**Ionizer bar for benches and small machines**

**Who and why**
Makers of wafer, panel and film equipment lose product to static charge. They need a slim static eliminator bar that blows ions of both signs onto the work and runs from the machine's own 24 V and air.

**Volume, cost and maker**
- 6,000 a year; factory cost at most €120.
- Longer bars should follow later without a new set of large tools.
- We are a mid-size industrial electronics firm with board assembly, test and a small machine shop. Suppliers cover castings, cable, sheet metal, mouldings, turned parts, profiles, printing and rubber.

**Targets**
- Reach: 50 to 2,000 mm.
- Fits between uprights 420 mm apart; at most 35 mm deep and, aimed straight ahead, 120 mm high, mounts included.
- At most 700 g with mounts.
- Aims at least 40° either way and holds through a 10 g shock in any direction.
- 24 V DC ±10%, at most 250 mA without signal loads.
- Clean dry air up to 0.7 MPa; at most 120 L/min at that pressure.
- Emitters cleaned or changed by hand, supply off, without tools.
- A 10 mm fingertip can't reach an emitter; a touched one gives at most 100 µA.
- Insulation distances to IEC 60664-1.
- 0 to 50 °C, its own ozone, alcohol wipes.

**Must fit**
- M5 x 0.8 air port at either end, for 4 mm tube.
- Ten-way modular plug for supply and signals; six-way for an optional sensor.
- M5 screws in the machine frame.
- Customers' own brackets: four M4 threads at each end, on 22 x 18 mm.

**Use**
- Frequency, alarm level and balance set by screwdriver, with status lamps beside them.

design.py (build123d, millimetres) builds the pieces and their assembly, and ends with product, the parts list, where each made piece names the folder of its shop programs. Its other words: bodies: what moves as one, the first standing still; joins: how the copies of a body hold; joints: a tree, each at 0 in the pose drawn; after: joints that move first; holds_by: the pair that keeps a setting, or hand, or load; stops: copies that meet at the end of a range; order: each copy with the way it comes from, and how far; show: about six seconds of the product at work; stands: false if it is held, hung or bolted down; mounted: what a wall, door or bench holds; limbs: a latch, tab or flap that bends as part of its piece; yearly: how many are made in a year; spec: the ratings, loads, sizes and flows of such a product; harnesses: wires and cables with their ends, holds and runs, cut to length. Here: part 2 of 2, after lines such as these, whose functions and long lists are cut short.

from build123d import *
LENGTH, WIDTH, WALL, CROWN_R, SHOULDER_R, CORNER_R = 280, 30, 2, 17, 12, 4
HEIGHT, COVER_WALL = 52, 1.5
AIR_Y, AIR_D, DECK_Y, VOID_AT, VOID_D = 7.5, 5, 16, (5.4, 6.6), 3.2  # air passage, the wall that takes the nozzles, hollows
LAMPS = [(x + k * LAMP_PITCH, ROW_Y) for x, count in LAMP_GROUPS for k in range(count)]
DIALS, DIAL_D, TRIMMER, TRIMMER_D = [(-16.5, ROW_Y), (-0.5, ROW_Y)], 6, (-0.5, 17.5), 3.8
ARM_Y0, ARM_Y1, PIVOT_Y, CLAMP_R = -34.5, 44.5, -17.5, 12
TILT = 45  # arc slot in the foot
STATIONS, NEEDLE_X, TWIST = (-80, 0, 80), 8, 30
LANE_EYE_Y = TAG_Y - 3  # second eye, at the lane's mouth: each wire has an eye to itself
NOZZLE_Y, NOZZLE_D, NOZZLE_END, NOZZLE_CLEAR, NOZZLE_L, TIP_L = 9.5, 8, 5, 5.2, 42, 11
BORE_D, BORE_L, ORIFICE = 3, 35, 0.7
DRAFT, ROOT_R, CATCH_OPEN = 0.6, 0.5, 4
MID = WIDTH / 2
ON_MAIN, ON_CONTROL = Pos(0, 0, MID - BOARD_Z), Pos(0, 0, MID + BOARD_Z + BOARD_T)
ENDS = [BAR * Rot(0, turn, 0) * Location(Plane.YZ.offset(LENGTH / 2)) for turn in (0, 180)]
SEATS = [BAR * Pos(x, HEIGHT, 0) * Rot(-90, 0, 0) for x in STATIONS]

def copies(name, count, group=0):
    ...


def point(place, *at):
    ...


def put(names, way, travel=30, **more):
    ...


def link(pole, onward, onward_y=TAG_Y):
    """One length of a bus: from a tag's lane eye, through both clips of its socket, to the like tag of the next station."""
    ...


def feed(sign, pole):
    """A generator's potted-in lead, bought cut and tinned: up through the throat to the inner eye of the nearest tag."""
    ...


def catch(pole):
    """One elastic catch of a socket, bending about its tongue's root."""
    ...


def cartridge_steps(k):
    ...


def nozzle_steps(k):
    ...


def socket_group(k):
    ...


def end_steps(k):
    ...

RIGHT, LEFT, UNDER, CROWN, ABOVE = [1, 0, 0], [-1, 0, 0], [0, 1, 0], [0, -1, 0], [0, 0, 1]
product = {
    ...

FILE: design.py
    "joins": [
        ["Cover-1", "Housing-1", "snap"],
        *[[f"End cap-{n}", f"Port bush-{n}", "overmould"] for n in (1, 2)],
        *[[f"Cartridge socket-{k // 2 + 1}", f"Contact-{k + 1}", "stake"] for k in range(6)],
        *[[f"Needle shank-{k + 1}", f"Cartridge-{k // 2 + 1}", "press"] for k in range(6)],
        *[[f"Needle-{k + 1}", f"Needle shank-{k + 1}", "crimp"] for k in range(6)],
        *[[f"{name}-1", "Main board-1", "solder"] for name in ("Power jack", "Signal jack", "Plus module", "Minus module", "Header pins")],
        *[[copy, "Control board-1", "solder"] for copy in ("Header pins-1", "Rotary switch-1", "Rotary switch-2", "Trimmer-1", *copies("Status LED", len(LAMPS)))],
        *[[f"{name}-1", "Housing-1", "glue"] for name in ("Diffuser", "Overlay", "Warning label", "Lot label")],  # self-adhesive backs
    ],
    "joints": [
        {"name": "tilt", "type": "hinge", "on": "feet", "moves": "bar", "at": [0, PIVOT_Y, MID], "axis": RIGHT, "range": [-TILT, TILT],
         "holds_by": ["Bracket plate-1", "Foot-1"]},  # both ends clamp, and the four tilt screws are slackened first
        # The lugs cam the catches aside in passing, and at -TWIST the cartridge comes out
        *[{"name": f"twist {k + 1}", "type": "hinge", "on": "bar", "moves": f"cartridge {k + 1}", "at": point(seat, 0, 0, 0), "axis": UNDER, "range": [-TWIST, 0],
           "after": {f"catch {2 * k + n}": CATCH_OPEN for n in (1, 2)}, "holds_by": [f"Cartridge socket-{k + 1}", f"Cartridge-{k + 1}"]} for k, seat in enumerate(SEATS)],
        *[{"name": name, "type": "hinge", "on": "bar", "moves": name, "at": point(ON_CONTROL, *dial), "axis": ABOVE} for name, dial in zip(("level", "frequency"), DIALS)],
        {"name": "balance", "type": "hinge", "on": "bar", "moves": "balance", "at": point(ON_CONTROL, *TRIMMER), "axis": ABOVE, "range": [-105, 105]},
    ],
    "stops": [
        *[{"joint": "tilt", "at": at, "between": ["Tilt screw-2", "Foot-1"]} for at in (-TILT, TILT)],
        *[{"joint": f"twist {n}", "at": at, "between": [f"Cartridge-{n}", f"Cartridge socket-{n}"]} for n in (1, 2, 3) for at in (-TWIST, 0)],
    ],
    "limbs": [catch(pole) for pole in range(6)],
    "harnesses": [  # jacks, header and generators are soldered to the boards; the user plugs in supply, sensor and air
        feed(0, 4), link(4, 2), link(2, 0),
        feed(1, 5), link(3, 5, LANE_EYE_Y), link(1, 3),
    ],
    "order": [
        {"put": ["Housing-1"]},
        {"group": "controls", "steps": [
            {"put": ["Control board-1"]},
            *[put([f"Rotary switch-{n}", f"Switch rotor-{n}"], ABOVE) for n in (1, 2)],
            put(["Trimmer-1", "Trimmer rotor-1"], ABOVE),
            put(copies("Status LED", len(LAMPS)), ABOVE)]},
        {"group": "electronics", "steps": [
            {"put": ["Main board-1"]},
            put(["Power jack-1", "Signal jack-1", "Plus module-1", "Minus module-1"], ABOVE),
            put(["Header bar-1", "Header pins-1"], ABOVE),
            put(["@controls"], ABOVE)]},
        put(["@electronics"], LEFT, LENGTH + 10),  # the generators' leads stand out of the throat and slide along it
        *[step for k in range(3) for step in nozzle_steps(k)],
        *[socket_group(k) for k in range(3)],
        {"group": "sockets", "steps": [{"put": ["@socket 1", "@socket 2", "@socket 3"]}]},  # on a jig at their pitch, where the links are clipped in and soldered
        put(["@sockets"], UNDER),  # the two leads are then soldered from the open side
        put(["Cover-1"], UNDER),
        *end_steps(0), *end_steps(1),
        put(["Air fitting-1"], RIGHT), put(["Port plug-1"], LEFT),
        *[step for k in range(3) for step in cartridge_steps(k)],
        put(["Diffuser-1"], ABOVE),
        put(["Overlay-1", "Warning label-1", "Lot label-1"], ABOVE),
    ],
    "show": [
        {"move": {"tilt": TILT}, "seconds": 1.2},
        {"move": {"catch 3": CATCH_OPEN, "catch 4": CATCH_OPEN}, "seconds": 0.1},
        {"move": {"twist 2": -TWIST}, "seconds": 0.6},
        {"move": {"twist 2": 0}, "seconds": 0.6},
        {"move": {"catch 3": 0, "catch 4": 0}, "seconds": 0.1},
        {"move": {"frequency": 108, "level": 72, "balance": 30}, "seconds": 0.8},
        {"light": True, "seconds": 1},
        {"move": {"tilt": -20}, "seconds": 1.6},
    ],
    "stands": False,
    "mounted": copies("Foot", 2),
    "spec": {
        "volts": 24, "watts": 4.8, "bar": 7, "range_c": [0, 50], "size": [364, None, 30], "meets": ["clean dry air", "ozone"],
        "wetted": ["Housing-1", "Air fitting-1", "Port plug-1", *copies("Port bush", 2), *copies("Nozzle", 3), *copies("Port O-ring", 2), *copies("Nozzle O-ring", 3)],
        "mates": [*[[copy, "M5"] for copy in copies("Port bush", 2)], *[[copy, "M4"] for copy in copies("End plate", 2)]],
        "flows": [{"of": "air", "bar": 7, "in": point(ENDS[0], AIR_Y, 0, 16), "out": point(seat, 0, 0, NOZZLE_Y + NOZZLE_L - HEIGHT - 0.5), "bore": ORIFICE} for seat in SEATS],
        "loads": [{"on": "Housing-1", "newtons": 50, "way": [0, 0, -1]}],  # 10 G shock
    },
}
